Subject: Waiter robot for our restaurant customers

We supply equipment to restaurant fitters, who build it into their own dining rooms. They are asking for a robot waiter that brings dishes from the kitchen along a magnetic tape, stops at marked tables, turns to the guests and speaks. It should be a friendly figure with a lit face that holds two trays in front of it. We expect to sell 200 a year.

Each tray carries 5 kg on at least 400 by 300 mm of flat floor, between 650 and 1,200 mm up, so that seated guests can help themselves and then send the robot off. Our first customers have settled on a height of 1,580 mm. Aisles are 700 mm wide, and there is a 1.3 m circle to turn in at a table. The tape is 30 mm wide and the table markers are 125 kHz RFID tags.

With both trays full it should travel at 0.5 m/s, take 1:12 ramps, and start from rest against a 3 mm door strip, also on a damp floor. A 40 N push at the upper tray must not lift a wheel. It has to stop for people in its way. The emergency stop follows ISO 13850 and halts it within 0.2 m. One waiter must be able to wheel away a stopped or flat robot with under 40 N.

A shift is 8 hours. The sites have 24 V, 3 A chargers with a 16 mm three-pole round plug. Mean draw should stay within 47 W so that these refill it overnight. Two fitters carry it up steps, so we ask for 50 kg.

We can pay 2,500 euros apiece, and 40,000 euros once for tooling. The maker is a sheet-metal and plastics shop. It has no glass-fibre lay-up, and its assembly crew is small.

## Design

## What the dining room asks of it

The food sits well ahead of the wheels. With 10 kg of food and about 6 kg of rack centred 398 mm ahead of the mast, the skeleton carries 16 × 9.81 × 0.398 = 62 N m.

I estimate 57 kg empty and 67 kg loaded. A 1:12 ramp then takes 657 N × 0.083 = 55 N, plus about 13 N of rolling drag. On two 150 mm wheels that is 68 / 2 × 0.075 = 2.5 N m each.

The electronics draw 19 W. Motors and brakes draw 70 W for two fifths of the time. The mean is 19 + 28 = 47 W, or 376 Wh in 8 hours.

## The main choices

| Question | Options | Outcome |
|---|---|---|
| Floor contact | Rigid drive wheels and four casters | At the foot of a 1:12 ramp the drive wheels would hang 139 × 277 / 416 × 0.083 = 8 mm clear |
| | Sprung drive wheels, casters on the centre line | Only the springs resist a side push, and the front caster wants the tape sensor's place |
| | **Sprung drive wheels, a caster in each corner** | Chosen |
| Gearing | 3,000 rpm motor, 30:1 single-start worm | Lead angle near 5°: it locks, so nobody can push the robot away |
| | **1,000 rpm motor, 10:1 three-start worm, spring brake** | Same wheel speed, turns back when the brake is open |
| Battery | Lithium, 480 Wh, about 4 kg | Saves 8 kg, but loaded rear casters fall from 127 to about 60 N, the side push that lifts an empty robot's caster falls from 46 to about 46 × (321 − 8 × 9.81) / 321 = 35 N, on a longer base too, and it costs more |
| | **Two sealed lead batteries, 12 kg** | Cheap ballast, low and rearward |
| Arms | Powered shoulders | Each must hold 31 N m whenever the trays are full |
| | **Fixed arms** | Chosen; the whole robot turns to the guests |

## Keeping four casters down

The casters stand at x = ±146 in front and ±162 behind. They are only 50 mm in diameter, so they fit close to the hem. Empty, the front pair carries an estimated 146 N and the rear pair 175 N. The side push that lifts one at the upper tray is (146 × 0.146 + 175 × 0.162) / 1.076 = 46 N. Stronger drive springs would grip better but take load off the casters.

Each spring gives 2.3 N/mm × 28.5 mm = 65 N. With the drive's own weight that puts about 119 N on each tyre; the gearbox shaft is rated for 400 N. The swing arms let a wheel drop 12.4 mm and rise 11.8 mm, more than the ramp's 8 mm. They trail their pivots, so thrust presses the tyres down.

## Driving, stopping and being pushed

Each gearmotor is rated at 4 N m against the 2.5 needed, and reaches 100 rpm, or 0.79 m/s. Peak thrust is 2 × 8 / 0.075 = 213 N.

The brakes hold 3.2 N m at each wheel, together 85 N. From 0.5 m/s the loaded robot needs 67 × 0.5² / (2 × 85) = 0.10 m, plus the time the brakes take to shut. Down a ramp the controller keeps to 0.3 m/s; a marker tag at each end of the ramp tells it where.

The latching stop button at the back of the waist drops two relays. Drivers and brakes lose their 24 V and the brakes spring shut, while the logic stays alive. Beside it, a spring-return button feeds the brakes from the batteries through its own fuse, so a waiter can push the robot with the stop pressed or the main switch off.

## A steel skeleton inside the figure

No shell carries the trays. Their load runs through the hands' brackets, two bent arm tubes, a crossbar and a mast to a ribbed deck on four pillars.

- **Arm tubes**, 25 × 2: 31 N m over a section modulus of 770 mm³ gives 40 MPa.
- **Mast**, 30 × 60 × 1.5, deep side fore and aft: 62 N m leans it about 0.12°. A 30 × 30 tube of the same wall would lean 0.65°.
- **Crossbar**, 30 × 30 × 2.5: the arms twist it against the saddle under it. Welded only at its underside, it would rack at an estimated 93 MPa, and at 93 × (62 + 214 × 0.581) / 62 = 280 MPa, past S235's yield, if a guest leans on the rack's front edge until the robot tips, at about 214 N. Four 5 mm gussets between the saddle and its sides hold it square. Each takes 62 / (2 × 0.0275) / 4 = 282 N at the top wall, so 8.1 N m over 213 mm³ at its foot, or 38 MPa.
- **Tipping**: no guest's lean should tip the robot, so the front casters must stand further ahead, under the rack. How far has to be worked out, and it costs a longer base and more travel in the swing arms: with casters below the rack's front edge, a ramp's foot takes 506 × 277 / 783 × 0.083 = 15 mm. Tipping then no longer spares the gussets, but 300 N on the rack's front edge brings them only to (62 + 300 × 0.581) / 62 × 38 = 145 MPa.

Dowels set each arm level. The trays stand on stainless bearers and lift out for washing.

## Shells that don't come out to size

The tooling money rules out large injection moulds, and lay-up isn't available. The big closed bodies are rotomoulded and opened on the router; open shapes are vacuum-formed.

Rotomouldings scatter by up to 1 per cent. Skirt and base cover therefore hang from the waist, and four pegs slide in the top deck's grommets. Over the 660 mm from waist to base top the scatter is 6.6 mm; 8 mm is free above the grommets. PA6 also swells by about 0.6 per cent, or 4 mm, as it takes up moisture; the moulds' shrinkage allowance must take that in, or the float must be made deeper. Yoke, battery door and side covers stand 2 mm off on foam pads, with wide screw holes.

## Pieces, materials and processes

| Pieces | Material | Process | What it asks of the shape |
|---|---|---|---|
| Base cover, skirt, torso | PA6, 3.5 mm | Rotomoulding, routing | Closed bodies, rounded rims |
| Yoke, head and arm shells, trays, battery door | ABS, 2.5 to 3 mm | Thermoforming | Open shapes that leave the plug |
| Visor | Acrylic | Thermoforming | One smooth surface |
| Side covers | ABS | Injection moulding | One small mould serves both sides |
| Hands | ABS | Filament printing | No tool |
| Neck, ears; hatch, reader plate | ABS | Turning; laser | Stock tube, rod and sheet |
| Straps, seam tabs | PA12 | Nylon powder printing | No tool |
| Chassis plates and brackets | S235; deck and ribs S355 | Laser, bending, welding | Flat blanks, few bends |
| Mast, crossbar; arm tubes | S235; S355 | Sawing; bending | Stock sections, one bend an arm |
| Rack | Stainless 304 | Laser, sawing, bending, welding | Polished as one |
| Head frame, sensor bracket | Aluminium 5052 | Laser, bending | The bracket leaves the tape's field alone |
| Pillars, pegs, spring seats; pivot pins | Aluminium 6061; C45 | Turning | Bar stock |
| Suspension springs | Spring steel | Coiling | Closed ends |
| Main and face boards | FR4 | Etching, placing | Flat, on standoffs |

Gearmotors, wheels, casters, batteries, drivers, sensors, screen, touch panels and rail-mounted electrics are bought.

## Leads

Heavy leads stay below the waist, and those to the drives hang in bows that follow the suspension. Looms climb both sides of the mast. Each touch panel's lead runs through its arm tube, with plugs at shoulder and panel. The sonars' leads stay with the shells and plug in at the hatch.

## Building it and getting back in

Casters, floor sensors and drives go on the bottom plate, then pillars, springs and top deck, whose screws draw the springs down. Mast, drivers and main board follow, so the chassis can be tried, on a temporary supply and switches, before the shells go over it. Torso, arms, head, rack and batteries come last.

Batteries slide out through the rear door. Main board and drivers face the hatch, and the rail's fuses lie just under it. Wheels come out below. A gearmotor or a spring needs the shells off, which is the price of clean outsides.

## Check against the brief

| Target | Verdict |
|---|---|
| 1,580 mm high | Met: 1,443 mm to the ears' centre and 137 above it |
| Lit face, speech, sending it off | In the model: LED eyes and mouth, a 5 W loudspeaker in the waist, a touch panel on each side of the rack; whether guests hear it in a full dining room is to be tested |
| 700 mm aisle; 1.3 m circle | Met as drawn: 590 mm wide, turns in 1.12 m; the longer base must be kept inside the circle too |
| Tray floor and height | Met: about 470 × 335 mm flat; floors at 757 and 1,047 mm |
| 5 kg a tray | To be tested; the trays may tip forward about 1° |
| 0.5 m/s | Met on the level and up ramps: the gearmotors reach 0.79. Down a ramp it is held to 0.3, for the emergency stop's sake, which the buyer has yet to be asked about |
| 1:12 ramp | Torque met; holding needs an estimated tyre friction of 0.27, to be tested |
| 3 mm strip from rest | Dry: to be tested, about 126 N of 213 N. Damp: missed, the tyres slip; larger casters, at the rear too since the longer base shifts weight onto them, and a tyre tread for wet floors must be chosen by pull tests |
| 40 N push | Sideways 46 N empty and 59 N loaded, forward 127 × 0.416 / 1.076 = 49 N loaded, by estimate; to be tested |
| Stop for people | Near the floor: to be tested. Higher up: missed. Three sonars look out 140 mm up and 300 mm behind the rack's front edge, so they miss table tops; more sonars must look out from the rack's front edge, and their number, heights and leads through the arms have to be worked out |
| ISO 13850, 0.2 m | Level: to be assessed and tested, about 0.15 m expected on a dry floor. Down a 1:12 ramp: to be tested too, about 0.13 m expected from 0.3 m/s on a dry floor. In the 0.1 s the brakes take to shut, the robot rolls 0.03 m and gains (55 − 13) / 67 × 0.1 = 0.06 m/s; then 85 + 13 − 55 = 43 N take 67 × 0.36² / (2 × 43) = 0.10 m. From 0.5 m/s it would take about 0.3 m. On a damp ramp, 0.2 m needs 67 × 0.36² / (2 × 0.17) + 55 − 13 = 68 N from the tyres. Braking lightens them, so that takes a friction of 68 / (2 × 119 − 68 × 53 / 80) = 0.35, which the tread for wet floors must show in its pull tests |
| Wheeled away under 40 N | About 32 N, to be tested; missed if the batteries are wholly dead or out; the brakes need a spring-return hand release, and a handle and cables that open both at once have to be worked out |
| 8 hours, 47 W | To be tested; the estimate has no margin, so any excess must come off the electronics' 19 W. 376 of 480 Wh is a deep daily discharge, which wears sealed lead fast: how many shifts the batteries last has to be worked out from their maker's cycle curves, and larger ones chosen if that is too few |
| 24 V charger | Not shown yet: a 16 mm three-pole socket and a 5 A fuse are fitted, and 376 / (24 × 3) = 5.2 h plus the slow end of the charge fits a night, but the buyer must tell us what each pole carries and whether the chargers' end voltage suits sealed lead |
| Tape and markers | Fitted: 16-point sensor 25 mm above the floor, 125 kHz reader 31 mm above it; reading at 0.5 m/s, so near the steel plate, is to be tested |
| 50 kg | Missed: about 57 kg, because steel and lead keep it upright; the buyer must be asked whether the fitters can carry the batteries up the steps apart, which leaves 57 − 12 = 45 kg; the longer base and its casters may add 5 kg at most, to be weighed |
| 2,500 euros; 40,000 euros tooling | Not costed: prices for parts and moulds, and the hours that 200 robots a year ask of the small crew, have to be worked out before release. Lead batteries, fixed arms, stock tube, laser-cut plate and low-cost moulds serve it |

The model that follows doesn't have the longer base with its casters and swing arms, the tyre tread, the rack sonars or the hand release yet. These hold up its release.

design.py (build123d, millimetres) builds the pieces and their assembly, and ends with product, the parts list, where each made piece names the folder of its shop programs. Its other words: bodies: what moves as one, the first standing still; joins: how the copies of a body hold; joints: a tree, each at 0 in the pose drawn; stops: copies that meet at the end of a range; couples: gears, screws, belts and cables; rolls: how it runs on the floor; springs: their two ends; cables: drawn only; order: each copy with the way it comes from, and how far; show: about six seconds of the product at work; along: threaded on before the wire is fixed; carries: the load of its use; yearly: how many are made in a year; spec: the ratings, loads, sizes and flows of such a product; drives: what moves each axis; tools: tool points with their payload; unit: two parts of one bought reducer or screw. Part 1 of 4:

FILE: design.py
import functools
import math

from build123d import *


HEIGHT = 1580
BODY_WALL, COVER_WALL, ARM_WALL = 3.5, 3, 2.5
EDGE_R, BOND, SEAM, PAD = 7, 0.2, 0.12, 0.4  # rim radius, glue line, room for a trimmed edge, bed of adhesive
HEM_Z, BASE_TOP, WAIST_Z, TORSO_TOP = 28, 290, 950, 1148
# Rows: station, half width, reach one way, reach the other way, fullness (2 is an ellipse), bust
BASE_ROWS = [(HEM_Z, 281, 272, 272, 3.9), (50, 288, 279, 279, 3.9), (82, 290, 282, 281, 3.9), (135, 284, 279, 276, 3.8), (190, 270, 267, 263, 3.6),
             (235, 254, 249, 243, 3.4), (265, 239, 230, 225, 3.2), (BASE_TOP, 221, 206, 205, 3)]
SKIRT_ROWS = [(BASE_TOP, 217, 201, 201, 3), (450, 206, 184, 184, 2.9), (700, 182, 150, 150, 2.7), (855, 159, 123, 123, 2.5), (905, 146, 110, 110, 2.4), (WAIST_Z, 129, 95, 95, 2.4)]
CHEST_ROWS = [(WAIST_Z, 127, 94, 94, 2.4, 0), (990, 122, 91, 90, 2.4, 0), (1035, 128, 96, 92, 2.4, 3), (1065, 139, 101, 95, 2.4, 19), (1100, 144, 104, 97, 2.4, 27), (1140, 147, 100, 96, 2.4, 15),
              (1180, 147, 85, 87, 2.4, 3), (1202, 139, 70, 76, 2.3, 0), (1217, 116, 54, 64, 2.2, 0), (1229, 78, 37, 48, 2.1, 0), (1236, 38, 19, 26, 2, 0)]
BUST_X, BUST_SPREAD = 72, 46
CAP_Z = 1150
CAP_ROWS = [(95, 78, 50, 48, 2.3), (145, 66, 59, 52, 2.4), (178, 59, 66, 54, 2.5), (205, 52, 61, 50, 2.5), (226, 43, 45, 38, 2.4), (242, 27, 21, 19, 2.2)]
CAP_TIP, ARMPIT = (241, 1172), (152, 1093)
YOKE_Z, YOKE_STEP = 1040, 3.3  # the yoke's outside lies this far beyond the chest's rows
COVER_GAP, FOAM_PAD, FLOAT_HOLE = 2, (5, 12), 6.5  # yoke, door and side covers stand on foam pads, clear of the rotomouldings' scatter
# Their screws and the hatch's seat by a shoulder on the nut's barrel: 0.8 N m gives 1 kN, metal on metal, and the foam only holds the cover up to the head
STEP_SHOULDER, STEP_HEAD, STEP_THREAD, T_NUT_BARREL = (5, 6), (11, 2.5), 6, 2.75
STEP_GRIP = STEP_SHOULDER[1] + T_NUT_BARREL
TORSO_INSET = COVER_WALL + COVER_GAP - YOKE_STEP
ARCH_TOP, ARCH_R, ARCH_FOOT, ARCH_CROWN = 1130, 46, 64, 43
NECK_TOP, NECK_R, NECK_WAIST_R, NECK_FLARE, NECK_BORE = 1269, 58, 55, 42, 100
EAR_Z, EAR_D, EAR_H, EAR_STUB_D = 1443, 90, 8, 26
HEAD_ROWS = [(0, 146, 137, 181, 2.35), (45, 140, 131, 178, 2.35), (80, 126, 115, 166, 2.35), (106, 106, 94, 140, 2.35), (128, 80, 68, 101, 2.25), (140, 55, 47, 62, 2.1), (146, 30, 27, 31, 2)]
HEAD_X = 144
HEAD_MOUTH = (113, 94)  # trimmed square over the neck's rim
VISOR_SUNK, VISOR_T, VISOR_LAP = 7, 3, 5
VISOR_W, VISOR_Z0, VISOR_Z1 = 228, 1396, 1502
BROW_R, BROW_Y, LEDGE_R, LEDGE_DEG, VISOR_END, VISOR_END_DEG = 132, -129, 139, 28, (118, -76), 112
STRAP_REACH, STRAP_H, STRAP_T = 88, 42, 1.5
STRAP_BED = ((BOND, 100, 120), (2 * PAD, 120, 136), (PAD, 136, 160))  # glue gap under a strap, from x to x
ARM_X, ELBOW_Z, ARM_TOP, ELBOW_R, WRIST_Y, TOE_IN = 201, 964, 1171, 45, -270, 3
ARM_SEAM = 0.09  # half of the glue line between an arm's shells
ARM_RADII = [(0, 25), (55, 31), (105, 34), (135, 34), (195, 36), (250, 35), (330, 30), (410, 25), (440, 24), (470, 24)]  # way from the top, radius
HAND_ROWS = [(0, 24, 24, 24, 2), (26, 29, 22, 23, 2.2), (54, 39, 17, 24, 2.7), (85, 43, 17, 24, 3), (110, 43, 15, 23, 3), (122, 38, 6, 18, 2.8)]
FINGER_D, FINGER_PITCH, FINGER_DROP, FINGER_TIPS = 20, 21, 9, (146, 158, 164, 157)
BASE_MOUTH, BASE_MOUTH_R, BASE_THROAT, THROAT_R = (536, 520), 140, (330, 325), 110
BASE_SCREWS = [(x, y) for x in (-182, 182) for y in (-50, 50)]  # bolt the base cover to the skirt's foot
SHELL_FLOAT, PEG_D, PEG_L, PEG_LEAD, FOOT_NUT_D = 10, 16, 30, 2, 8  # both hang from the waist, and slide on pegs above the top deck
SIDE_COVER_D, SIDE_COVER_Z, SIDE_COVER_T, SIDE_COVER_DRAFT = 146, 150, 3, 2
PORT_D, PORT_SCREW_R, FLANK_LEAN = 104, 63, 10  # a hand's way to each drive, and the screws of its cover
DOOR_W, DOOR_Z, DOOR_R, DOORWAY, DOOR_SCREWS, DOOR_SEAL_W = 228, (36, 242), 12, (176, 232), (103, (60, 212)), 6  # the batteries' door
WAIST_BORE, CHEST_MOUTH = 108, (250, 150)
WAIST_SCREWS = [(x, y) for x in (-50, 50) for y in (-54, 54)] + [(-98, 0), (98, 0)]
SONAR_Z, SONAR_PITCH, SONAR_HOLE = 140, 145, 20
BAY, BAY_AT, BAY_TILT = (232, 344), (0, 152, 525), 8.5  # recess for hatch and switches
HATCH, HATCH_T, HATCH_LAP, HATCH_DROP, OPENING = (220, 280), 3, 16, 26, (186, 246)
GASKET_T, GASKET_SET = 3, STEP_GRIP - BOND - BODY_WALL - HATCH_T  # free and squeezed
SWITCH_AT, SOCKET_AT, SWITCH_HOLE, SOCKET_HOLE = (-55, 143), (55, 143), 22.5, 16
STOP_AT, SPEAKER_AT, SPEAKER_SCREWS = (0, 84, 997), (0, -83, 997), (60, 30)
RELEASE_X, RELEASE_SEAT, RELEASE_SUNK, RELEASE_HOLE = 88, 34, 3.5, 16.5  # the brakes' release button, beside the stop
SCREEN, SCREEN_AT, SCREEN_SCREWS, SCREEN_LEAD = (176, 108), (0, 112, 1118), (150, 75), 42
TAB_Y, TAB_W, TAB_T, EAR_STUB, EAR_THREAD, EAR_RIM, EAR_BEVEL = 34, 18, 11, 14, 15, 3, 14
YOKE_TAB = (88, 22)  # screws behind the yoke's seam, on top of the shoulders
T_NUT_D, PILOT, PILOT_CLEAR, GRILLE_D, LEAD_HOLE = 6, 2.8, 4, 4, 14
WRIST_SPIGOT, HAND_BORE, FORMER_Z, FORMER_T = 12, 12, 1049, 5
CLEAR = {3: 3.4, 4: 4.5, 5: 5.5, 6: 6.6, 8: 9}  # ISO 273 clearance holes

# ---- Rack
TRAY, TRAY_Y, TRAY_RIMS, TRAY_H, TRAY_T, TRAY_R, TRAY_DRAFT = (500, 366), -398, (1076, 786), 32, 3, 14, 5
WAVE_PITCH, WAVE_LENGTH, WAVE_R, WAVE_W, WAVE_H, WAVE_ROWS, WAVES = 28, 44, 20, 2, 0.8, 12, 10
BAND_H, BAND_T, BAND_GAP, TRAY_PLAY, TRAY_FLOOR_R = 25, 3, 0.5, 1.5, 7
LIP_PLAY = 2  # each side, between a tray's lip and the hangers
TRAY_LIP = (TRAY[0] - 2 * LIP_PLAY, TRAY[1])
# A tray stands with its floor on two bearers; the band only fences it in, and the lip carries nothing
BEARER_T, BEARER_PITCH, BEARER_DEEP, BEARER_BELLY, BEARER_LUG, LIP_GAP = 3, 230, (7, 12), 200, (6, 12), 1
BAND_DROP, BEARER_DROP = TRAY_T + LIP_GAP, TRAY_H + 0.1  # below the rim; a tray as formed comes a tenth deeper than drawn
BAR, BAR_WALL, BAR_R, HANGER_PITCH, RAIL_PITCH = 10, 1, 1.5, 324, 60
RAIL_WALL, RAIL_R = 1.5, 2
ARM_TUBE, ARM_TUBE_WALL, TUBE_END_Y = 25, 2, -380
PALM_BAR, PALM_Y, PALM_PITCH, PALM_HOLE = (14, 74, 6), -346, 50, 8  # wide holes take up the welded arms' scatter
BRACKET_T, BRACKET_X, BRACKET_Y, BRACKET_LIP = 3, 142, (-446, -308), 20
PANEL, PANEL_T, PANEL_Y = 86, 18, -475
PANEL_SOCKET, PANEL_PLUG, ARM_PLUG, ARM_PLUG_X = (12, 0), (10, 22), (26, 8, 9), 113
PALM_Z = ELBOW_Z + ARM_TUBE / 2 + PALM_BAR[2]
HANGER_X, RAIL_Z = TRAY[0] / 2 + BAR / 2, PALM_Z - BAR / 2
HANGER_Z = (TRAY_RIMS[1] - BAND_DROP - BAND_H, TRAY_RIMS[0] - BAND_DROP - 6)
RAIL_LENGTH = HANGER_PITCH - BAR
PANEL_SCREW = PANEL_Y - (TRAY_Y - RAIL_LENGTH / 2)

# ---- Chassis
THIN, THICK = 3, 5
PLATE, PLATE_T, PLATE_R, PLATE_FRONT, PLATE_Z = (524, 508), 4, 134, -228, 24
FLOOR_Z, TOP_Z = PLATE_Z + PLATE_T, BASE_TOP - BODY_WALL - SHELL_FLOAT - THIN
DECK_Z = TOP_Z + THIN
PILLARS, PILLAR_D, PILLAR_THREAD = [(80, -135), (-80, -135), (95, 132), (-95, 132)], 16, 24
TOP_DECK, TOP_DECK_R, RIB, RIB_AT = (404, 330), 120, (266, 30), (78, 15)
# A caster in each corner, small enough to stand close to the hem. With 10 kg on the trays, and the springs' lift counted, all four stay down
# to over 10 degrees any way (empty too) and up to 130 N of braking; the drives' rated torque gives 107 N, their brakes 85 N
CASTERS, CASTER_WELL, CASTER_SCREWS = [(146, -214), (-146, -214), (162, 202), (-162, 202)], 92, (48, 32)
CASTER_H, CASTER_D, CASTER_TRAIL, STOOL, REAR_CUT = 68, 50, 16, (102, 50), (122, 220)
BATTERY, BATTERY_AT, BATTERY_POSTS, POST, BATTERY_WINDOW = (77, 181, 167), (42.5, 159), (22, 77), 12, (45, 130)
BATTERY_TOP, BATTERY_FRONT, BATTERY_BACK = FLOOR_Z + BATTERY[2], BATTERY_AT[1] - BATTERY[1] / 2, BATTERY_AT[1] + BATTERY[1] / 2
TRAY_SHEET, PACK_PLAY, PACK_WALL, PACK_SIDE, TIE_Z, TIE_ROD, BATTERY_BAR = 2, 2, 85, (110, 25), 101, 205, (120, 24, 4)
POST_FUSE, FUSE_LUG = (20, 42, 16), 1.5
TAPE_SENSOR, TAPE_SENSOR_Z, TAPE_SCREWS, TAPE_FOOT_SCREWS, TAPE_BRACKET_T = (180, 17, 40), 25, (110, 53), (56, -168), 2
TAPE_BRACKET_Y, TAPE_FOOT_W, TAPE_WINGS_Z = PLATE_FRONT - 3, 76, (39, 68)
TAPE_NOTCH = ((90, PLATE_FRONT), (76, -178))  # keeps the steel plate 50 behind the tape sensor's 16 points
READER_Y, READER_WINDOW, READER_PLATE, READER_SCREWS = -20, (150, 110), (130, 140), (100, 126)  # and 35 clear all round the marker reader
CLINCH, CLINCH_M4, WELD_NUT = (8.7, 11, 4), (5.4, 7.9, 2), (10.5, 14, 6.5)  # M6 and M4 self-clinching nuts, M8 weld nut DIN 929: spigot, body, height
STANDOFF_D, GROMMET, PEG_GROMMET = 4.2, (22, 28), (17, 23)  # bore, hole
TOP_GROMMETS = [(120, -116), (-120, -116), (118, 104), (-118, 104)]
# The sonars' leads stay with the shells: they rise through the deck's notch, and run in clips round the skirt's foot to the hatch
DECK_NOTCH, LEAD_CLIP, LEAD_CLIPS = (116, 72), (16, 8), [(50, -177, 0), (149, -141, 45), (186, 0, 90), (149, 141, 135)]  # foot, height of the eye; x, y, heading

# ---- Drives; stations run outward along the axle from the robot's middle
WHEEL_D, WHEEL_W, TRACK, AXLE_Y, WHEEL_BAY, BAY_BEHIND = 150, 36, 400, -75, (120, 160), 10
AXLE_Z, HUB_X = WHEEL_D / 2, (TRACK - WHEEL_W) / 2
SWING_X, SWING_W, SWING_TOP, SWING_WEB, SWING_DEG = 134, 76, 73, 44, 8.7  # a wheel drops 12.4 and rises 11.8; the foot and the crest of a 7 degree ramp take 10.6
# The arm trails its pivot: thrust presses the wheel down, and braking takes the spring's lift off the body
PIVOT, STOP, STOP_HOLE, BUFFER_D = (-80, -22), (-50, -2), 25, 14  # y and z from the axle
PIN_D, BUSH_D, BUSH_FLANGE, BUSH_PRESS, END_PLAY = 10, 14, 2, 0.04, 0.5
LEG_IN, LEG_OUT = SWING_X - SWING_W / 2, SWING_X + SWING_W / 2
CLEVIS_W = SWING_W - 2 * (THICK + BUSH_FLANGE + END_PLAY)
BOLT_CIRCLE, PILOT_D, PILOT_H, GEAR_THREAD = 56, 36, 3, 12
SHAFT_D, COLLAR_D, SHAFT_END, SHAFT_THREAD = 14, 20, HUB_X + WHEEL_W - 0.5, 14
KEY, KEY_DEPTH, KEY_X = (5, 20), 3, TRACK / 2 - 4  # DIN 6885
GEAR_W, GEAR_R, WORM_Z, GEAR_RATIO, MOTOR_D, MOTOR_Y, BRAKE = 58, 33, 34, 10, 57, (38, 138), (48, 22)
GEAR_X = LEG_OUT - THICK - GEAR_W / 2
# The spring and the drive's own weight put 119 N on each tyre; the casters keep over half of the empty robot.
# With the arms on their lower stops the springs hold the top deck 15 above the pillars, so its screws start by hand and draw it down
SPRING_OD, SPRING_WIRE, SPRING_COILS, SPRING_FREE, SEAT_T, SEAT_H = 36, 3, 10, 148, 3, 10
SPRING_Z = (AXLE_Z + SWING_TOP + SEAT_T, TOP_Z - SEAT_T)

# ---- Mast, shoulders and head frame
MAST, MAST_DEEP, MAST_WALL, MAST_R, FOOT, FOOT_SCREWS = 30, 60, 1.5, 3, 130, 100
CROSSBAR_TOP, TUBE_TOP, SADDLE, SADDLE_SCREWS = 1202, 1198, 72, 52
CROSSBAR_WALL, CROSSBAR_R = 2.5, 5  # EN 10219; the arms twist it against the saddle, and gussets keep it from racking there
GUSSET, GUSSET_X = (20, 8, 28, 4), 14  # foot, head, height, and the corner cut off to clear the crossbar's weld
SHOULDER, SHOULDER_SCREWS, END_PLATE_T = (84, 30), 44, 8
DOWEL, DOWEL_PITCH, DOWEL_FIT = (5, 12), 69, 0.02  # ISO 2338: this tight in the end plate, this free in the shoulder plate
DOWEL_SLOT = 1  # one dowel has a slot along the pitch, which may so be off by half of this either way
SHOULDER_X, SHOULDER_Z = ARM_X - ARM_TUBE / 2 - THICK, CROSSBAR_TOP - MAST / 2
MAST_CAP_T = 6
CAP_PLATE_Z = CROSSBAR_TOP - MAST - THICK - MAST_CAP_T
WAIST_PLATE, WAIST_PLATE_Z, LOOM_X = (220, 136), WAIST_Z - BODY_WALL - THICK, 33
WAIST_WINDOW, WAIST_WINDOW_X, LOOM_CLAMP_ZS = (64, 76), 54, (500, 730, 880)
DRIVER_PANEL, DRIVER_PANEL_T, DRIVER_Z, BOARD_PANEL, PANEL_WINDOW = (124, 128), 2, 458, (148, 94), (34, 54)
NECK_H, NECK_POST, NECK_POST_WALL = NECK_TOP - CROSSBAR_TOP, 20, 2
FRAME_T, FRAME_H, FRAME_Y, FRAME_FLAT, SHELF_W, SHELF_Z, CLAMP_SCREWS = 3, 84, -90, 80, 64, 1394, 48

# ---- Electrics but for the face
BOARD_T, STANDOFF_H = 1.6, 10
FACE_BOARD, FACE_SCREWS, FACE_Z, FACE_PLUG_X = (150, 92), (138, 56), 1448, 44
FACE_Y = FRAME_Y + FRAME_T - STANDOFF_H
EYE_APEX, EYE_STEP, EYE_LEDS, MOUTH_Z, MOUTH_PITCH, MOUTH_LEDS = (24, 6), 5.2, 6, -31, 7.4, 6
MAIN_BOARD, MAIN_SCREWS, MAIN_RISE = (140, 84), (130, 74), 108  # above the drivers, with its sockets and screws facing the hatch
# Sockets as seen from the hatch: along the top for the leads that climb the mast, down the sides and along the bottom for the others
SOCKETS = {"face": (-46, 33), "screen": (-23, 33), "touch": (4, 33), "stop": (28, 32), "sense": (46, 33),
           "voice": (-59, 17), "reader": (-59, -6), "12 V": (-59, -22), "receiver": (59, 23), "tape": (59, 7), "pack": (59, -14),
           "sonars": (-34, -34), "drivers": (0, -34), "relays": (36, -32)}
# Boxed units: size, pitch of their two screws along y, places
UNITS = {"Motor driver": ((61, 96, 28), 108, [(-42, 0, DRIVER_PANEL_T), (42, 0, DRIVER_PANEL_T)]),  # on the driver panel
         "Converter": ((54, 56, 22), 68, [(128, -2, DECK_Z), (-128, -2, DECK_Z)]),
         "Module": ((40, 28, 16), 40, [(136, 68, DECK_Z), (-136, 68, DECK_Z)]),
         "Marker reader": ((80, 40, 16), 52, [(0, READER_Y, FLOOR_Z + THIN)])}
UNIT_EAR = 2
DIN_Y, DIN_LENGTH, DIN_SCREWS, DIN_H, TERMINAL_Z, TERMINAL_Y = 112, 172, 80, 7.5, 44, 31  # EN 60715 top-hat rail, 35 wide
DIN_UNITS = {"Battery guard": (-71, 27), "Breaker": (-48, 17.5), "Charge fuse": (-34.5, 8), "Release fuse": (-26, 8), "Inrush limiter": (-12.5, 17.5), "Relay": (10.5, 27),
             "Brake relay": (27.5, 6), "Brake terminal": (34, 6), "Logic fuse": (41.5, 8), "Plus block": (55.5, 19), "Zero block": (75, 19)}  # place, width


def eased(rows, u):
    """The row at u (0 to 1), on curves that pass through the given rows and never overshoot them."""
    steps = [math.dist(a[:4], b[:4]) for a, b in zip(rows, rows[1:])]
    rates = [[(q - p) / h for p, q in zip(a, b)] for a, b, h in zip(rows, rows[1:], steps)]
    slopes = [rates[0], *([2 * p * q / (p + q) if p * q > 0 else 0 for p, q in zip(a, b)] for a, b in zip(rates, rates[1:])), rates[-1]]
    s, k = u * sum(steps), 0
    while k < len(steps) - 1 and s > steps[k]:
        s, k = s - steps[k], k + 1
    t, h = s / steps[k], steps[k]
    return [(1 + 2 * t) * (1 - t) ** 2 * a + t * (1 - t) ** 2 * h * p + t * t * (3 - 2 * t) * b + t * t * (t - 1) * h * q
            for a, b, p, q in zip(rows[k], rows[k + 1], slopes[k], slopes[k + 1])]


def skin_point(rows, u, turn):
    """A point of the skin: the section at u is a superellipse, and turn runs round it."""
    station, half, front, back, n, bust = (*eased(rows, u), 0)[:6]
    c, s = math.cos(turn), math.sin(turn)
    r = (abs(c) ** n + abs(s) ** n) ** (-1 / n)
    x, y = half * r * c, (back if s > 0 else front) * r * s
    swell = bust * sum(math.exp(-((x - side * BUST_X) / BUST_SPREAD) ** 2) for side in (1, -1)) * min(r * s, 0) ** 2
    return Vector(x, y - swell, station)


def skin_normal(rows, u, turn):
    """The outward normal there, and the direction along the rows."""
    along = skin_point(rows, u + 0.01, turn) - skin_point(rows, u - 0.01, turn)
    across = skin_point(rows, u, turn + 0.02) - skin_point(rows, u, turn - 0.02)
    return across.cross(along).normalized(), along


def body(rows, inset=0.0, rings=16, points=32, first=math.pi / 2):
    """The smooth solid through rows, along z; inset moves its skin inward along the normals."""
    wires = []
    for u in (k / (rings - 1) for k in range(rings)):
        turns = [first + 2 * math.pi * k / points for k in range(points)]
        frames = [skin_normal(rows, u, t) for t in turns]
        spots = [skin_point(rows, u, t) - normal * inset for t, (normal, _) in zip(turns, frames)]
        level = sum(p.Z for p in spots) / points if 0 < u < 1 or inset > BODY_WALL else eased(rows, u)[0]
        spots = [p + along * ((level - p.Z) / along.Z) for p, (_, along) in zip(spots, frames)]
        wires.append(Wire([Edge.make_spline(spots, periodic=True, parameters=list(range(points + 1)))]))
    return Solid.make_loft(wires)


def slab(z0, z1, size=800):
    return Solid.make_box(size, size, z1 - z0, Plane((-size / 2, -size / 2, z0)))


def drum(rows, inset, top, radii, under=0.0, **mesh):
    """A closed body with flat ends and rounded rims, or (with inset) the room inside it; its skin lies under the rows by so much."""
    solid = body(rows, inset + under, **mesh)
    if inset or top < rows[-1][0]:
        solid = (solid & slab(rows[0][0] + inset if inset else 0, top - inset)).solid()
    for k, radius in zip((0, -1), radii):
        solid = solid.fillet(radius - inset, solid.faces().filter_by(GeomType.PLANE).sort_by(Axis.Z)[k].edges())
    return solid


@functools.cache
def base_skin(lift):
    """The base's flank, moved outward."""
    return body(BASE_ROWS, -lift)


@functools.cache
def base_body(inset=0.0):
    return drum(BASE_ROWS, inset, BASE_TOP, (EDGE_R, EDGE_R))


@functools.cache
def skirt_body(inset=0.0):
    return drum(SKIRT_ROWS, inset, WAIST_Z, (EDGE_R, EDGE_R), first=-math.pi / 2)


@functools.cache
def torso_body(inset=0.0):
    return drum(CHEST_ROWS, inset, TORSO_TOP, (EDGE_R, EDGE_R), TORSO_INSET, rings=24, points=48)


@functools.cache
def chest_body(inset=0.0):
    """inset is measured from the yoke's outside."""
    return body(CHEST_ROWS, inset - YOKE_STEP, rings=24, points=48)


@functools.cache
def yoke_body(inset=0.0):
    """Chest and both shoulder caps."""
    cap = Plane((0, 0, CAP_Z), x_dir=(0, -1, 0), z_dir=(1, 0, 0)) * body(CAP_ROWS, inset, rings=22, points=24, first=0)
    return chest_body(inset).fuse(cap, cap.mirror(Plane.YZ))


@functools.cache
def head_body(inset=0.0):
    rows = [(-r[0], *r[1:]) for r in HEAD_ROWS[:0:-1]] + HEAD_ROWS
    return Plane((0, 0, EAR_Z), x_dir=(0, -1, 0), z_dir=(1, 0, 0)) * body(rows, inset, rings=25, first=math.pi)


def on_skin(solid, start, way):
    """The plane that touches a body where a ray from outside meets it."""
    point, normal = solid.find_intersection_points(Axis(start, way))[0]
    return Plane(point, z_dir=normal)


def mesa(plane, size, corner, grow, depth, flare, edge):
    """A flat-topped hill with its top on plane, flaring away below it; grow offsets it all round."""
    spread = math.tan(math.radians(flare))
    lap = grow * (1 / math.cos(math.radians(flare)) - spread)
    with BuildPart() as hill:
        for level, more in ((grow, lap), (-depth, lap + (depth + grow) * spread)):
            with BuildSketch(plane.offset(level)):
                RectangleRounded(size[0] + 2 * more, size[1] + 2 * more, corner + more)
        loft(ruled=True)
        fillet(hill.faces().sort_by(Axis(plane.origin, plane.z_dir))[-1].edges(), edge + grow)
    return hill.part.solid()


def rear_plane(origin, tilt=0):
    """A plane that faces backward, with its y up the body."""
    return Plane(origin, x_dir=(-1, 0, 0), z_dir=(0, math.cos(math.radians(tilt)), math.sin(math.radians(tilt))))


BAY_PLANE, STOP_PLANE, SCREEN_PLANE = rear_plane(BAY_AT, BAY_TILT), rear_plane(STOP_AT), rear_plane(SCREEN_AT)
SPEAKER_PLANE = Plane(SPEAKER_AT, x_dir=(1, 0, 0), z_dir=(0, -1, 0))
HATCH_SCREWS = [(x * (HATCH[0] - HATCH_LAP) / 2, y * (HATCH[1] / 2 - 30) - HATCH_DROP) for x in (-1, 1) for y in (-1, 1)]
GRILLE = [(8 * k, 8 * row) for row in (-1, 0, 1) for k in range(-3, 4) if abs(k) + abs(row) < 4]


def corners(w, h):
    return [(x * w / 2, y * h / 2) for x in (-1, 1) for y in (-1, 1)]


@functools.cache
def sonar_planes():
    return [on_skin(base_body(), (k * SONAR_PITCH, -400, SONAR_Z), (0, 1, 0)) for k in (-1, 0, 1)]


@functools.cache
def door_screw_planes():
    return [on_skin(base_body(), (x * DOOR_SCREWS[0], 400, z), (0, -1, 0)) for x in (1, -1) for z in DOOR_SCREWS[1]]


@functools.cache
def port_planes():
    lean = math.radians(FLANK_LEAN)
    return [Plane(on_skin(base_body(), (x * 400, 0, SIDE_COVER_Z), (-x, 0, 0)).origin, x_dir=(0, x, 0), z_dir=(x * math.cos(lean), 0, math.sin(lean))) for x in (1, -1)]


@functools.cache
def port_screw_planes():
    """Three round the left port, then three round the right one."""
    spots = [Vector(0, 0, PORT_SCREW_R).rotate(Axis.X, angle) for angle in (0, 120, 240)]
    return [on_skin(base_body(), (x * 400, x * p.Y, SIDE_COVER_Z + p.Z), (-x, 0, 0)) for x in (1, -1) for p in spots]


@functools.cache
def yoke_screw_planes():
    """Under the arms: the front pair, then the rear pair."""
    return [on_skin(chest_body(), (x * 300, y * 52, YOKE_Z + 11), (-x, 0, 0)) for y in (-1, 1) for x in (-1, 1)]


@functools.cache
def release_plane():
    skin = on_skin(torso_body(), (RELEASE_X, 300, STOP_AT[2]), (0, -1, 0))
    return Plane(skin.origin, x_dir=(0, 0, 1), z_dir=(skin.z_dir.X, skin.z_dir.Y, 0)).offset(-RELEASE_SUNK)


@functools.cache
def yoke_tab_planes():
    return [on_skin(chest_body(), (x * YOKE_TAB[0], YOKE_TAB[1], NECK_TOP), (0, 0, -1)) for x in (1, -1)]


@functools.cache
def head_screw_planes():
    """On the rear half: the upper pair, then the lower pair."""
    return [on_skin(head_body(), (x * reach, TAB_Y, EAR_Z + z * 300), (0, 0, -z)) for z, reach in ((1, 62), (-1, 104)) for x in (1, -1)]


def skirt_shape(inset=0.0):
    return skirt_body(inset) - mesa(-BAY_PLANE, BAY, 12, inset, 45, 35, 4)


def torso_shape(inset=0.0):
    return (torso_body(inset) - mesa(-STOP_PLANE, (48, 46), 20, inset, 16, 55, 4) - mesa(-SPEAKER_PLANE, (78, 46), 10, inset, 18, 55, 4)
            - mesa(-release_plane(), (RELEASE_SEAT, RELEASE_SEAT), 14, inset, 8, 55, 4))


def visor_recess(grow=0.0):
    """What is sunk out of the face, between the upright brow, a ledge and two splayed ends."""
    end, splay = Vector(VISOR_END), Vector(math.sin(math.radians(VISOR_END_DEG)), -math.cos(math.radians(VISOR_END_DEG)))
    end += Vector(-splay.Y, splay.X) * grow
    with BuildPart() as recess:
        with BuildSketch(Plane.XY.offset(VISOR_Z0 - 60)):
            Polygon(end - splay * 14, (0, (end - splay * 14).Y), (0, -200), ((end + splay * 60).X, -200), end + splay * 60, align=None)
            mirror(about=Plane.YZ)
            with Locations((0, BROW_Y + BROW_R)):
                Circle(BROW_R - grow, mode=Mode.SUBTRACT)
        extrude(amount=220)
        with BuildSketch(Plane.XZ.offset(-BROW_Y - BROW_R)):
            low, slope = VISOR_Z0 - 1.5 - grow / math.cos(math.radians(LEDGE_DEG)), math.tan(math.radians(LEDGE_DEG))
            Polygon((100, low + (LEDGE_R - 100) * slope), (300, low + (LEDGE_R - 300) * slope), (300, 1200), (100, 1200), align=None)
        revolve(axis=Axis((0, BROW_Y + BROW_R, 0), (0, 0, 1)), mode=Mode.SUBTRACT)
    return recess.part - head_body(VISOR_SUNK + grow)


def head_shape(side, inset=0.0):
    return head_body(inset) - visor_recess(inset) if side < 0 else head_body(inset)


def screen_pad(grow, lift=0.0):
    return mesa(SCREEN_PLANE.offset(lift), (SCREEN[0] + 10, SCREEN[1] + 10), 14, grow, 70, 5, 8)


def yoke_shape(side, inset=0.0):
    return yoke_body(inset) + screen_pad(-inset) if side > 0 else yoke_body(inset)


def half_space(side, x=400, z0=0, z1=2000, y=400):
    return Solid.make_box(2 * x, y, z1 - z0, Plane((-x, min(side * y, 0), z0)))


def arm_stations(step=16):
    """Place, heading and radius along an arm, from the shoulder to the wrist."""
    upper, bend = ARM_TOP - ELBOW_Z - ELBOW_R, ELBOW_R * math.pi / 2
    length = upper + bend - WRIST_Y - ELBOW_R
    count = round(length / step)
    for way in (length * k / count for k in range(count + 1)):
        turn = min(max(way - upper, 0), bend) / ELBOW_R
        heading = Vector(0, -math.sin(turn), -math.cos(turn))
        place = Vector(0, ELBOW_R * (math.cos(turn) - 1), ELBOW_Z + ELBOW_R * (1 - math.sin(turn)))
        yield place + heading * (min(way - upper, 0) + max(way - upper - bend, 0)), heading, eased(ARM_RADII, way / ARM_RADII[-1][0])[1]


def arm_body(inset=0.0, past=0.0, longer=False):
    """Half of an arm, on the +x side of its seam; past and longer carry it on beyond seam and ends, with draft."""
    wires, stations = [], list(arm_stations())
    if longer:
        tipped = lambda last, next_in, lean: (2 * last[0] - next_in[0], last[1] + Vector(lean, 0, 0), 2 * last[2] - next_in[2])
        stations = [tipped(stations[0], stations[1], -0.05), *stations, tipped(stations[-1], stations[-2], 0.05)]
    for place, heading, radius in stations:
        r, plane = radius - inset, Plane(place, x_dir=Vector(1, 0, 0) - heading * heading.X / heading.length ** 2, z_dir=heading)
        rim = [(-past, r + past / 10), (0, r)] if past else [(0, r)]
        wires.append(plane * Wire([Edge.make_three_point_arc((0, -r), (r, 0), (0, r)), *Wire.make_polygon([*rim[::-1], *((x, -y) for x, y in rim)], close=False).edges()]))
    return Solid.make_loft(wires)


def bore(plane, d, depth=8):
    """A drill's way through a wall that touches plane."""
    return Solid.make_cylinder(d / 2, 2 * depth, plane.offset(-depth))


# ================================================================ Shells
def make_base_cover():
    with BuildPart() as cover:
        add(base_body())
        add(base_body(BODY_WALL), mode=Mode.SUBTRACT)
        with BuildSketch(Plane.XY.offset(HEM_Z)):
            RectangleRounded(*BASE_MOUTH, BASE_MOUTH_R)
        extrude(amount=EDGE_R, both=True, mode=Mode.SUBTRACT)
        with BuildSketch(Plane.XY.offset(BASE_TOP)):
            RectangleRounded(*BASE_THROAT, THROAT_R)
            with Locations(*BASE_SCREWS):
                Circle(CLEAR[6] / 2)
        extrude(amount=EDGE_R, both=True, mode=Mode.SUBTRACT)
        add([bore(plane, SONAR_HOLE) for plane in sonar_planes()], mode=Mode.SUBTRACT)
        extrude(doorway(), amount=40, both=True, mode=Mode.SUBTRACT)
        add([bore(plane, PORT_D, 20) for plane in port_planes()], mode=Mode.SUBTRACT)
        add([bore(plane, T_NUT_D) for plane in door_screw_planes() + port_screw_planes()], mode=Mode.SUBTRACT)
    return cover.part


DOOR_PLANE, DOORWAY_PLANE = rear_plane((0, 200, 0)), rear_plane((0, max(row[3] for row in BASE_ROWS), 0), FLANK_LEAN)


def doorway(grow=0.0):
    """It runs out through the hem, so that the batteries slide straight off the bottom plate."""
    with BuildSketch(DOORWAY_PLANE) as way:
        RectangleRounded(DOORWAY[0] + 2 * grow, DOORWAY[1] + grow, DOOR_R + grow, align=(Align.CENTER, Align.MIN))
    return way.sketch


def door_outline():
    with BuildSketch(DOOR_PLANE) as outline:
        with Locations((0, DOOR_Z[0])):
            RectangleRounded(DOOR_W, DOOR_Z[1] - DOOR_Z[0], DOOR_R, align=(Align.CENTER, Align.MIN))
    return outline.sketch


def make_battery_door():
    with BuildPart() as door:
        extrude(door_outline(), amount=100, dir=(0, 1, 0))
        add(base_skin(COVER_GAP + COVER_WALL), mode=Mode.INTERSECT)
        add(base_skin(COVER_GAP), mode=Mode.SUBTRACT)
        add([bore(plane, FLOAT_HOLE, 12) for plane in door_screw_planes()], mode=Mode.SUBTRACT)
    return door.part


def make_door_seal():
    """Foam tape along the door's top and sides, drawn squeezed."""
    with BuildPart() as seal:
        extrude(doorway(DOOR_SEAL_W + 2), amount=40, both=True)
        extrude(doorway(2), amount=40, both=True, mode=Mode.SUBTRACT)
        split(bisect_by=Plane.XY.offset(DOOR_Z[0] + 2))
        add(base_skin(COVER_GAP), mode=Mode.INTERSECT)
        add(base_skin(0), mode=Mode.SUBTRACT)
    return seal.part


def make_side_cover():
    """A dark disc on the base's flank, about its port's axis."""
    local = port_planes()[0].to_local_coords
    with BuildPart() as cover:
        lean = 15 * math.tan(math.radians(SIDE_COVER_DRAFT))
        Cone(SIDE_COVER_D / 2 + lean, SIDE_COVER_D / 2 - lean, 30)
        add(local(base_skin(COVER_GAP + SIDE_COVER_T)), mode=Mode.INTERSECT)
        add(local(base_skin(COVER_GAP)), mode=Mode.SUBTRACT)
        with Locations(*(local(plane.offset(COVER_GAP + SIDE_COVER_T / 2).origin) for plane in port_screw_planes()[:3])):
            Cylinder(FLOAT_HOLE / 2, 20, mode=Mode.SUBTRACT)
    return cover.part


def make_skirt():
    with BuildPart() as skirt:
        add(skirt_shape())
        add(skirt_shape(BODY_WALL), mode=Mode.SUBTRACT)
        with BuildSketch(Plane.XY.offset(BASE_TOP)):
            RectangleRounded(*BASE_THROAT, THROAT_R)
            with Locations(*BASE_SCREWS):
                Circle(FOOT_NUT_D / 2)
        extrude(amount=EDGE_R, both=True, mode=Mode.SUBTRACT)
        extrude(waist_holes(), amount=EDGE_R, both=True, mode=Mode.SUBTRACT)
        with BuildSketch(BAY_PLANE):
            with Locations((0, -HATCH_DROP)):
                RectangleRounded(*OPENING, 12)
            with Locations(*HATCH_SCREWS):
                Circle(T_NUT_D / 2)
            with Locations(SWITCH_AT):
                Circle(SWITCH_HOLE / 2)
            with Locations(SOCKET_AT):
                Circle(SOCKET_HOLE / 2)
        extrude(amount=EDGE_R, both=True, mode=Mode.SUBTRACT)
    return skirt.part


def waist_holes():
    with BuildSketch(Plane.XY.offset(WAIST_Z)) as holes:
        Circle(WAIST_BORE / 2)
        with Locations(*WAIST_SCREWS):
            Circle(CLEAR[6] / 2)
    return holes.sketch


def make_torso():
    with BuildPart() as torso:
        add(torso_shape())
        add(torso_shape(BODY_WALL), mode=Mode.SUBTRACT)
        extrude(waist_holes(), amount=EDGE_R, both=True, mode=Mode.SUBTRACT)
        with BuildSketch(Plane.XY.offset(TORSO_TOP)):
            SlotOverall(*CHEST_MOUTH)
        extrude(amount=EDGE_R, both=True, mode=Mode.SUBTRACT)
        with BuildSketch(SPEAKER_PLANE):
            with Locations(*GRILLE):
                Circle(GRILLE_D / 2)
            with Locations(*corners(*SPEAKER_SCREWS)):
                Circle(CLEAR[3] / 2)
        extrude(amount=EDGE_R, both=True, mode=Mode.SUBTRACT)
        add([bore(STOP_PLANE, SWITCH_HOLE), bore(release_plane(), RELEASE_HOLE), *(bore(plane, T_NUT_D, 12) for plane in yoke_screw_planes())], mode=Mode.SUBTRACT)
    return torso.part


def sleeve_line():
    """The slanted edge of a shoulder cap, from the armpit out past its tip."""
    return Vector(ARMPIT), Vector(CAP_TIP) + (Vector(CAP_TIP) - Vector(ARMPIT)).normalized() * 15


def arch_outline():
    with BuildSketch() as arch:
        Polygon((-ARCH_FOOT, YOKE_Z - 10), (ARCH_FOOT, YOKE_Z - 10), (ARCH_CROWN, ARCH_TOP), (-ARCH_CROWN, ARCH_TOP), align=None)
        fillet(arch.vertices().group_by(Axis.Y)[-1], ARCH_R)
    return arch.sketch


def yoke_half(side):
    low, high = sleeve_line()
    with BuildPart() as yoke:
        add(yoke_shape(side) & Pos(0, side * SEAM, 0) * half_space(side, z0=YOKE_Z))
        add(yoke_shape(side, COVER_WALL), mode=Mode.SUBTRACT)
        with BuildSketch(Plane.XZ):
            Polygon(low, (low.X, YOKE_Z), (high.X, YOKE_Z), high, align=None)
            mirror(about=Plane.YZ)
        extrude(amount=200, both=True, mode=Mode.SUBTRACT)
        with Locations((0, 0, NECK_TOP)):
            Cylinder(NECK_R + 0.5, 160, mode=Mode.SUBTRACT)
        add([bore(plane, FLOAT_HOLE) for plane in yoke_screw_planes()[side + 1:side + 3]], mode=Mode.SUBTRACT)
    return yoke.part


def make_front_yoke():
    with BuildPart() as yoke:
        add(yoke_half(-1))
        extrude(Plane.XZ * arch_outline(), amount=200, dir=(0, -1, 0), mode=Mode.SUBTRACT)
    return yoke.part


def make_rear_yoke():
    with BuildPart() as yoke:
        add(yoke_half(1))
        with BuildSketch(SCREEN_PLANE):
            with Locations(*corners(*SCREEN_SCREWS)):
                Circle(CLEAR[4] / 2)
            with Locations((0, SCREEN_LEAD)):
                Circle(LEAD_HOLE / 2)
        extrude(amount=EDGE_R, both=True, mode=Mode.SUBTRACT)
        add([bore(plane, PILOT_CLEAR) for plane in yoke_tab_planes()], mode=Mode.SUBTRACT)
    return yoke.part


def make_left_yoke_tab():
    """Lies under the yoke's seam: bonded to the front half, with a pilot hole for the rear half's screw."""
    plane = yoke_tab_planes()[0]
    with BuildPart() as tab:
        with BuildSketch(Plane((plane.origin.X - 2, 0, CROSSBAR_TOP - TAB_T))):
            SlotCenterToCenter(2 * YOKE_TAB[1], TAB_W, rotation=90)
        extrude(amount=50)
        add(chest_body(COVER_WALL + BOND), mode=Mode.INTERSECT)
        add(Pos(0, 0, -TAB_T) * chest_body(COVER_WALL + BOND), mode=Mode.SUBTRACT)
        add(bore(plane, PILOT, 20), mode=Mode.SUBTRACT)
    return tab.part


def make_right_yoke_tab():
    return mirrored(make_left_yoke_tab())


def head_half(side):
    with BuildPart() as head:
        add(head_shape(side) & Pos(0, side * SEAM, 0) * half_space(side, HEAD_X - SEAM, NECK_TOP + SEAM))
        add(head_shape(side, COVER_WALL), mode=Mode.SUBTRACT)
        with BuildSketch(Plane.XY.offset(NECK_TOP)):
            SlotOverall(*HEAD_MOUTH)
        extrude(amount=EDGE_R, mode=Mode.SUBTRACT)
    return head.part


def visor_outline(inset=0.0):
    with BuildSketch() as outline:
        with Locations((0, (VISOR_Z0 + VISOR_Z1) / 2)):
            Rectangle(VISOR_W - 2 * inset, VISOR_Z1 - VISOR_Z0 - 2 * inset)
        fillet(outline.vertices().group_by(Axis.Y)[-1], 26 - inset)
        fillet(outline.vertices().group_by(Axis.Y)[0], 12 - inset)
    return outline.sketch


def make_face_shell():
    with BuildPart() as face:
        add(head_half(-1))
        extrude(Plane.XZ * visor_outline(VISOR_LAP), amount=200, dir=(0, -1, 0), mode=Mode.SUBTRACT)
    return face.part


def make_rear_head_shell():
    with BuildPart() as rear:
        add(head_half(1))
        add([bore(plane, PILOT_CLEAR) for plane in head_screw_planes()], mode=Mode.SUBTRACT)
    return rear.part


def seam_tab(plane):
    """Lies under the head's seam: bonded to the face shell, with a pilot hole for the rear shell's screw."""
    across = Plane((plane.origin.X, 0, plane.origin.Z), x_dir=(0, 1, 0), z_dir=(plane.z_dir.X, 0, plane.z_dir.Z))
    with BuildPart() as tab:
        with BuildSketch(across):
            SlotCenterToCenter(2 * TAB_Y, TAB_W)
        extrude(amount=30, both=True)
        add(head_body(COVER_WALL + BOND), mode=Mode.INTERSECT)
        add(head_body(COVER_WALL + TAB_T), mode=Mode.SUBTRACT)
        hole = bore(plane, PILOT, 20)
        add([hole, hole.mirror(Plane.XZ)], mode=Mode.SUBTRACT)
    return tab.part


def make_upper_tab():
    return seam_tab(head_screw_planes()[0])


def make_lower_tab():
    return seam_tab(head_screw_planes()[2])


def make_visor():
    with BuildPart() as visor:
        extrude(Plane.XZ * visor_outline(), amount=200, dir=(0, -1, 0))
        add(head_body(VISOR_SUNK - BOND - VISOR_T), mode=Mode.INTERSECT)
        add(head_body(VISOR_SUNK - BOND), mode=Mode.SUBTRACT)
    return visor.part


def make_left_strap():
    with BuildPart() as strap:
        with BuildSketch(Plane.YZ.offset(VISOR_W / 2 + 2 * BOND)):
            with Locations((0, EAR_Z)):
                Rectangle(STRAP_REACH, STRAP_H, align=(Align.MAX, Align.CENTER))
            with Locations((0, EAR_Z)):
                Circle(EAR_D / 2 + BOND, mode=Mode.SUBTRACT)
        extrude(amount=40)
        add(head_body(-PAD - STRAP_T), mode=Mode.INTERSECT)
        for gap, x0, x1 in STRAP_BED:
            add(head_shape(-1, -gap) & Pos((x0 + x1) / 2, 0, 0) * half_space(-1, (x1 - x0) / 2), mode=Mode.SUBTRACT)
    return strap.part


def mirrored(piece):
    with BuildPart() as other:
        add(piece)
        mirror(about=Plane.YZ, mode=Mode.REPLACE)
    return other.part


def make_right_strap():
    return mirrored(make_left_strap())


def make_ear():
    with BuildPart() as ear:
        with BuildSketch(Plane.XZ):
            with BuildLine():
                Polyline((0, EAR_H), (0, -EAR_STUB), (EAR_STUB_D / 2 - 0.5, -EAR_STUB), (EAR_STUB_D / 2, 0.5 - EAR_STUB), (EAR_STUB_D / 2, 0), (EAR_D / 2, 0), (EAR_D / 2, EAR_RIM))
                Polyline((EAR_D / 2, EAR_RIM), (EAR_D / 2 - EAR_BEVEL, EAR_H), (0, EAR_H))
            make_face()
        revolve(axis=Axis.Z)
        with Locations(Plane.XY.offset(-EAR_STUB)):
            Cylinder(5 / 2, EAR_THREAD, align=(Align.CENTER, Align.CENTER, Align.MIN), mode=Mode.SUBTRACT)  # M5
            Cylinder(4.2 / 2, EAR_THREAD + 3, align=(Align.CENTER, Align.CENTER, Align.MIN), mode=Mode.SUBTRACT)
    return ear.part


def make_neck():
    with BuildPart() as neck:
        with BuildSketch(Plane.XZ):
            with BuildLine():
                Polyline((NECK_R, NECK_H - 2), (NECK_R, NECK_H), (NECK_BORE / 2, NECK_H), (NECK_BORE / 2, 0), (NECK_R, 0), (NECK_R, NECK_H - 2 - NECK_FLARE))
                ThreePointArc((NECK_R, NECK_H - 2 - NECK_FLARE), (NECK_WAIST_R, NECK_H - 2 - NECK_FLARE / 2), (NECK_R, NECK_H - 2))
            make_face()
        revolve(axis=Axis.Z)
    return neck.part


def make_left_arm_shell():
    with BuildPart() as shell:
        add(arm_body())
        add(arm_body(ARM_WALL, 1), mode=Mode.SUBTRACT)
        split(bisect_by=Plane.YZ.offset(ARM_SEAM))
    return shell.part


def make_right_arm_shell():
    return mirrored(make_left_arm_shell())


WRIST_PLANE = Plane((0, WRIST_Y - SEAM, ELBOW_Z), x_dir=(-1, 0, 0), z_dir=(0, -1, 0))


def make_left_hand():
    with BuildPart() as hand:
        add(WRIST_PLANE * body(HAND_ROWS, rings=10, points=24))
        with BuildSketch(WRIST_PLANE):
            Circle(HAND_ROWS[0][1] - ARM_WALL - PAD)
        extrude(amount=-WRIST_SPIGOT)
        digits = [((FINGER_PITCH * (k - 1.5), 92), (FINGER_PITCH * (k - 1.5), tip), FINGER_DROP) for k, tip in enumerate(FINGER_TIPS)]
        for (x0, y0), (x1, y1), drop in [*digits, ((18, 42), (50, 84), 2)]:
            root, tip = Vector(x0, WRIST_Y - y0, ELBOW_Z - drop), Vector(x1, WRIST_Y - y1, ELBOW_Z - drop)
            with BuildSketch(Plane(root, x_dir=tip - root)):
                with Locations(((tip - root).length / 2, 0)):
                    SlotCenterToCenter((tip - root).length, FINGER_D)
                split(bisect_by=Plane.XZ)
            revolve(axis=Axis(root, tip - root))
        with BuildSketch(WRIST_PLANE.offset(-WRIST_SPIGOT)):
            Circle(ARM_TUBE / 2 + BOND)
            Rectangle(PALM_BAR[0] + 2 * BOND, PALM_Z - ELBOW_Z + BOND, align=(Align.CENTER, Align.MAX))
        extrude(amount=WRIST_SPIGOT + WRIST_Y - PALM_Y + PALM_BAR[1] / 2 + 1, mode=Mode.SUBTRACT)
        with Locations((0, BRACKET_Y[1] + 11, PALM_Z - BOND)):
            Box(120, 200, 20, align=(Align.CENTER, Align.MAX, Align.MIN), mode=Mode.SUBTRACT)  # seat of the bracket
        with Locations((0, PALM_Y + 3, ELBOW_Z)):
            Box(PALM_BAR[0] + 2 * BOND - 0.1, PALM_BAR[1] + 6, 40, align=(Align.CENTER, Align.CENTER, Align.MIN), mode=Mode.SUBTRACT)
        add(bore(Plane((0, TUBE_END_Y, ELBOW_Z), z_dir=(0, -1, 0)), HAND_BORE, 80), mode=Mode.SUBTRACT)  # the touch panel's plug passes
    return hand.part


def make_right_hand():
    return mirrored(make_left_hand())


def hatch_outline():
    with BuildSketch() as outline:
        with Locations((0, -HATCH_DROP)):
            RectangleRounded(*HATCH, 8)
        with Locations(*HATCH_SCREWS):
            Circle(FLOAT_HOLE / 2, mode=Mode.SUBTRACT)
    return outline.sketch


def make_hatch():
    """Closed, since the terminals lie under it; the batteries' gas rises round the top deck and leaves by the sleeves."""
    with BuildPart() as hatch:
        extrude(hatch_outline(), amount=HATCH_T)
    return hatch.part


def make_hatch_gasket():
    with BuildPart() as gasket:
        with BuildSketch():
            add(hatch_outline())
            with Locations((0, -HATCH_DROP)):
                RectangleRounded(*OPENING, 12, mode=Mode.SUBTRACT)
        extrude(amount=GASKET_T)
    return gasket.part


# ================================================================ Rack
def tray_hollow(grow=0.0):
    """The inside of a tray, its rim at z = 0."""
    shrink = BAND_T + TRAY_T + TRAY_PLAY + (TRAY_H - 2 * TRAY_T) * math.tan(math.radians(TRAY_DRAFT))
    return mesa(Plane((0, 0, TRAY_T - TRAY_H), x_dir=(1, 0, 0), z_dir=(0, 0, -1)), (TRAY[0] - 2 * shrink, TRAY[1] - 2 * shrink), TRAY_FLOOR_R, grow, TRAY_H - TRAY_T - grow, TRAY_DRAFT, 4)


def wave_ribs():
    """The floor's non-slip pattern."""
    half = WAVE_LENGTH / 2
    sag = WAVE_R - math.sqrt(WAVE_R ** 2 - (half / 2) ** 2)
    with BuildSketch() as rib:
        with BuildLine():
            for side in (-1, 1):
                for k in range(-WAVES, WAVES):
                    ThreePointArc((k * half, side * WAVE_W / 2), ((k + 0.5) * half, side * WAVE_W / 2 + sag * (-1) ** k), ((k + 1) * half, side * WAVE_W / 2))
                Line((side * WAVES * half, -WAVE_W / 2), (side * WAVES * half, WAVE_W / 2))
        make_face()
    with BuildSketch(Plane.XY.offset(TRAY_T - TRAY_H)) as ribs:
        with GridLocations(0, WAVE_PITCH, 1, WAVE_ROWS):
            add(rib.sketch)
    return ribs.sketch


def make_tray():
    with BuildPart() as tray:
        with BuildSketch():
            RectangleRounded(*TRAY_LIP, TRAY_R)
        extrude(amount=-TRAY_T)
        add(tray_hollow(TRAY_T))
        add(tray_hollow(), mode=Mode.SUBTRACT)
        extrude(wave_ribs(), amount=WAVE_H, dir=(0, 0, 1))
    return tray.part


def make_tray_band():
    with BuildPart() as band:
        with BuildSketch():
            RectangleRounded(*TRAY, TRAY_R)
            RectangleRounded(TRAY[0] - 2 * BAND_T, TRAY[1] - 2 * BAND_T, TRAY_R - BAND_T, mode=Mode.SUBTRACT)
            with Locations((TRAY[0] / 2, HANGER_PITCH / 2)):
                Rectangle(BAR, BAND_GAP, mode=Mode.SUBTRACT)  # the ends meet in a hanger's weld
        extrude(amount=-BAND_H)
    return band.part

def make_tray_bearer():
    """On edge, with the tray's floor at y = 0; each end has a step under the band, and a lug that is welded to the band's outside."""
    half, step = TRAY[0] / 2, BEARER_DROP - BAND_DROP - BAND_H
    end, top = half + BEARER_LUG[0], step + BEARER_LUG[1]
    side = [(BEARER_BELLY / 2, -BEARER_DEEP[1]), (end, -BEARER_DEEP[0]), (end, top), (half, top), (half, step), (half - BAND_T, step), (half - BAND_T, 0)]
    with BuildPart() as bearer:
        with BuildSketch() as outline:
            Polygon(*side, *((-x, y) for x, y in side[::-1]), align=None)
            fillet(outline.vertices().group_by(Axis.X)[0] + outline.vertices().group_by(Axis.X)[-1], 4)
        extrude(amount=BEARER_T)
    return bearer.part


def box_tube(size, wall, length, corner, deep=None):
    with BuildPart() as tube:
        with BuildSketch():
            RectangleRounded(size, deep or size, corner)
            RectangleRounded(size - 2 * wall, (deep or size) - 2 * wall, corner - wall, mode=Mode.SUBTRACT)
        extrude(amount=length)
    return tube.part


def make_hanger():
    return box_tube(BAR, BAR_WALL, HANGER_Z[1] - HANGER_Z[0], BAR_R)


def make_side_rail():
    with BuildPart() as rail:
        add(box_tube(BAR, RAIL_WALL, RAIL_LENGTH, RAIL_R))
        add(bore(Plane.YZ.shift_origin((0, 0, PANEL_SCREW)), CLEAR[4]), mode=Mode.SUBTRACT)
    return rail.part


def arm_place(side):
    return Location((side * ARM_X, 0, 0), (0, 0, -side * TOE_IN))


def palm_screws(side):
    return [(arm_place(side) * Location((0, PALM_Y + k * PALM_PITCH / 2, PALM_Z))).position for k in (-1, 1)]


def folded(points, t, r):
    """The section of a bent sheet: points run along its outer face, and its metal lies to their left."""
    points = [Vector(p) for p in points]
    lefts = [Vector(0, 0, 1).cross(b - a).normalized() for a, b in zip(points, points[1:])]
    mitres = [lefts[0], *((a + b) / (1 + a.dot(b)) for a, b in zip(lefts, lefts[1:])), lefts[-1]]
    others = [p + m * t for p, m in zip(points, mitres)]
    with BuildSketch() as section:
        Polygon(*points, *others[::-1], align=None)
        for p, q, a, b in zip(points[1:], others[1:], lefts, lefts[1:]):
            for corner, radius in zip((p, q), (r + t, r) if a.cross(b).Z > 0 else (r, r + t)):
                fillet(section.vertices().sort_by_distance(corner)[0], radius)
    return section.sketch


def make_left_hand_bracket():
    with BuildPart() as bracket:
        section = folded([(BRACKET_Y[0], PALM_Z + BRACKET_LIP), (BRACKET_Y[0], PALM_Z), (BRACKET_Y[1], PALM_Z)], BRACKET_T, BRACKET_T)
        extrude(Plane.YZ.offset(BRACKET_X) * section, amount=HANGER_X + 2 - BRACKET_X, dir=(1, 0, 0))
        fillet(bracket.edges().filter_by(Axis.Z).group_by(Axis.Y)[-1], 6)
        add([bore(Plane(p), PALM_HOLE) for p in palm_screws(1)], mode=Mode.SUBTRACT)
    return bracket.part


def make_right_hand_bracket():
    return mirrored(make_left_hand_bracket())


def make_arm_former():
    """Keeps the arm's shells centred on its tube, and slips over it from the front."""
    radius = min(r for place, _, r in arm_stations() if abs(place.Z - FORMER_Z) < 12)
    with BuildPart() as former:
        with BuildSketch():
            Circle(round(radius - ARM_WALL - 0.1, 1))
            Circle(ARM_TUBE / 2 + 0.1, mode=Mode.SUBTRACT)
            Rectangle(ARM_TUBE + 0.2, 50, align=(Align.CENTER, Align.MIN), mode=Mode.SUBTRACT)
        extrude(amount=FORMER_T)
    return former.part


# ================================================================ Chassis
def holes(spots, d):
    """Round holes at spots, to cut from a sketch."""
    return [Face(Wire.make_circle(d / 2, Plane((x, y, 0)))) for x, y, *_ in spots]


def both_sides(x, y):
    return [(x, y), (-x, y)]


def unit_screws(kind):
    _, pitch, spots = UNITS[kind]
    return [(x, y + k * pitch / 2, z) for x, y, z in spots for k in (-1, 1)]


BATTERIES = both_sides(*BATTERY_AT)
SPRINGS = both_sides(SWING_X, AXLE_Y)
RAIL_BOLTS = both_sides(DIN_SCREWS / 2, DIN_Y)
MAIN_POSTS = [(x, y + MAIN_RISE) for x, y in corners(*MAIN_SCREWS)]
READER_BOLTS = [(x, y + READER_Y) for x, y in corners(*READER_SCREWS)]


def make_bottom_plate():
    with BuildPart() as plate:
        with BuildSketch():
            RectangleRounded(*PLATE, PLATE_R)
            with Locations((0, PLATE_FRONT)):
                Rectangle(PLATE[0], 100, align=(Align.CENTER, Align.MAX), mode=Mode.SUBTRACT)
            Polygon(*TAPE_NOTCH, *((-x, y) for x, y in TAPE_NOTCH[::-1]), align=None, mode=Mode.SUBTRACT)
            add(holes(CASTERS, CASTER_WELL), mode=Mode.SUBTRACT)
            with Locations(*both_sides(REAR_CUT[0] + 50, REAR_CUT[1] + 50)):
                Rectangle(100, 100, mode=Mode.SUBTRACT)  # opens the rear casters' wells
            with Locations(*both_sides(HUB_X - 5 + WHEEL_BAY[0] / 2, AXLE_Y + BAY_BEHIND)):
                RectangleRounded(*WHEEL_BAY, 6, mode=Mode.SUBTRACT)  # room to draw a wheel off its shaft and take it out below
            with Locations((0, READER_Y)):
                RectangleRounded(*READER_WINDOW, 20, mode=Mode.SUBTRACT)
            with Locations(*BATTERIES):
                RectangleRounded(*BATTERY_WINDOW, 20, mode=Mode.SUBTRACT)
            add(holes(PILLARS, CLEAR[8]), mode=Mode.SUBTRACT)
            add(holes(READER_BOLTS + both_sides(TAPE_FOOT_SCREWS[0] / 2, TAPE_FOOT_SCREWS[1]), 3), mode=Mode.SUBTRACT)  # M3
        extrude(amount=PLATE_T)
    return plate.part


def make_caster_stool():
    half, high = STOOL[0] / 2, CASTER_H + THIN - FLOOR_Z
    with BuildPart() as stool:
        extrude(Plane.XZ * folded([(half, 0), (half, high), (-half, high), (-half, 0)], THIN, THIN), amount=STOOL[1] / 2, both=True)
        with BuildSketch(Plane.XY.offset(high)):
            add(holes(corners(*CASTER_SCREWS), CLINCH[0]))
        extrude(amount=-THIN, mode=Mode.SUBTRACT)
    return stool.part


def make_battery_tray():
    """A fence on the bottom plate, open toward the door; the tie rod draws both batteries against its front wall."""
    half, front = BATTERY_AT[0] + BATTERY[0] / 2 + PACK_PLAY + TRAY_SHEET, BATTERY_FRONT - TRAY_SHEET
    back = front + PACK_SIDE[0]
    with BuildPart() as tray:
        extrude(Plane.XY.offset(FLOOR_Z) * folded([(-half, back), (-half, front), (half, front), (half, back)], TRAY_SHEET, TRAY_SHEET), amount=PACK_WALL, dir=(0, 0, 1))
        with BuildSketch(Plane.YZ):
            Polygon((front + 20, FLOOR_Z + PACK_WALL), (back, FLOOR_Z + PACK_SIDE[1]), (back, FLOOR_Z + PACK_WALL), align=None)
        extrude(amount=half, both=True, mode=Mode.SUBTRACT)
        add(bore(Plane((0, front, TIE_Z), z_dir=(0, 1, 0)), CLINCH[0]), mode=Mode.SUBTRACT)
    return tray.part
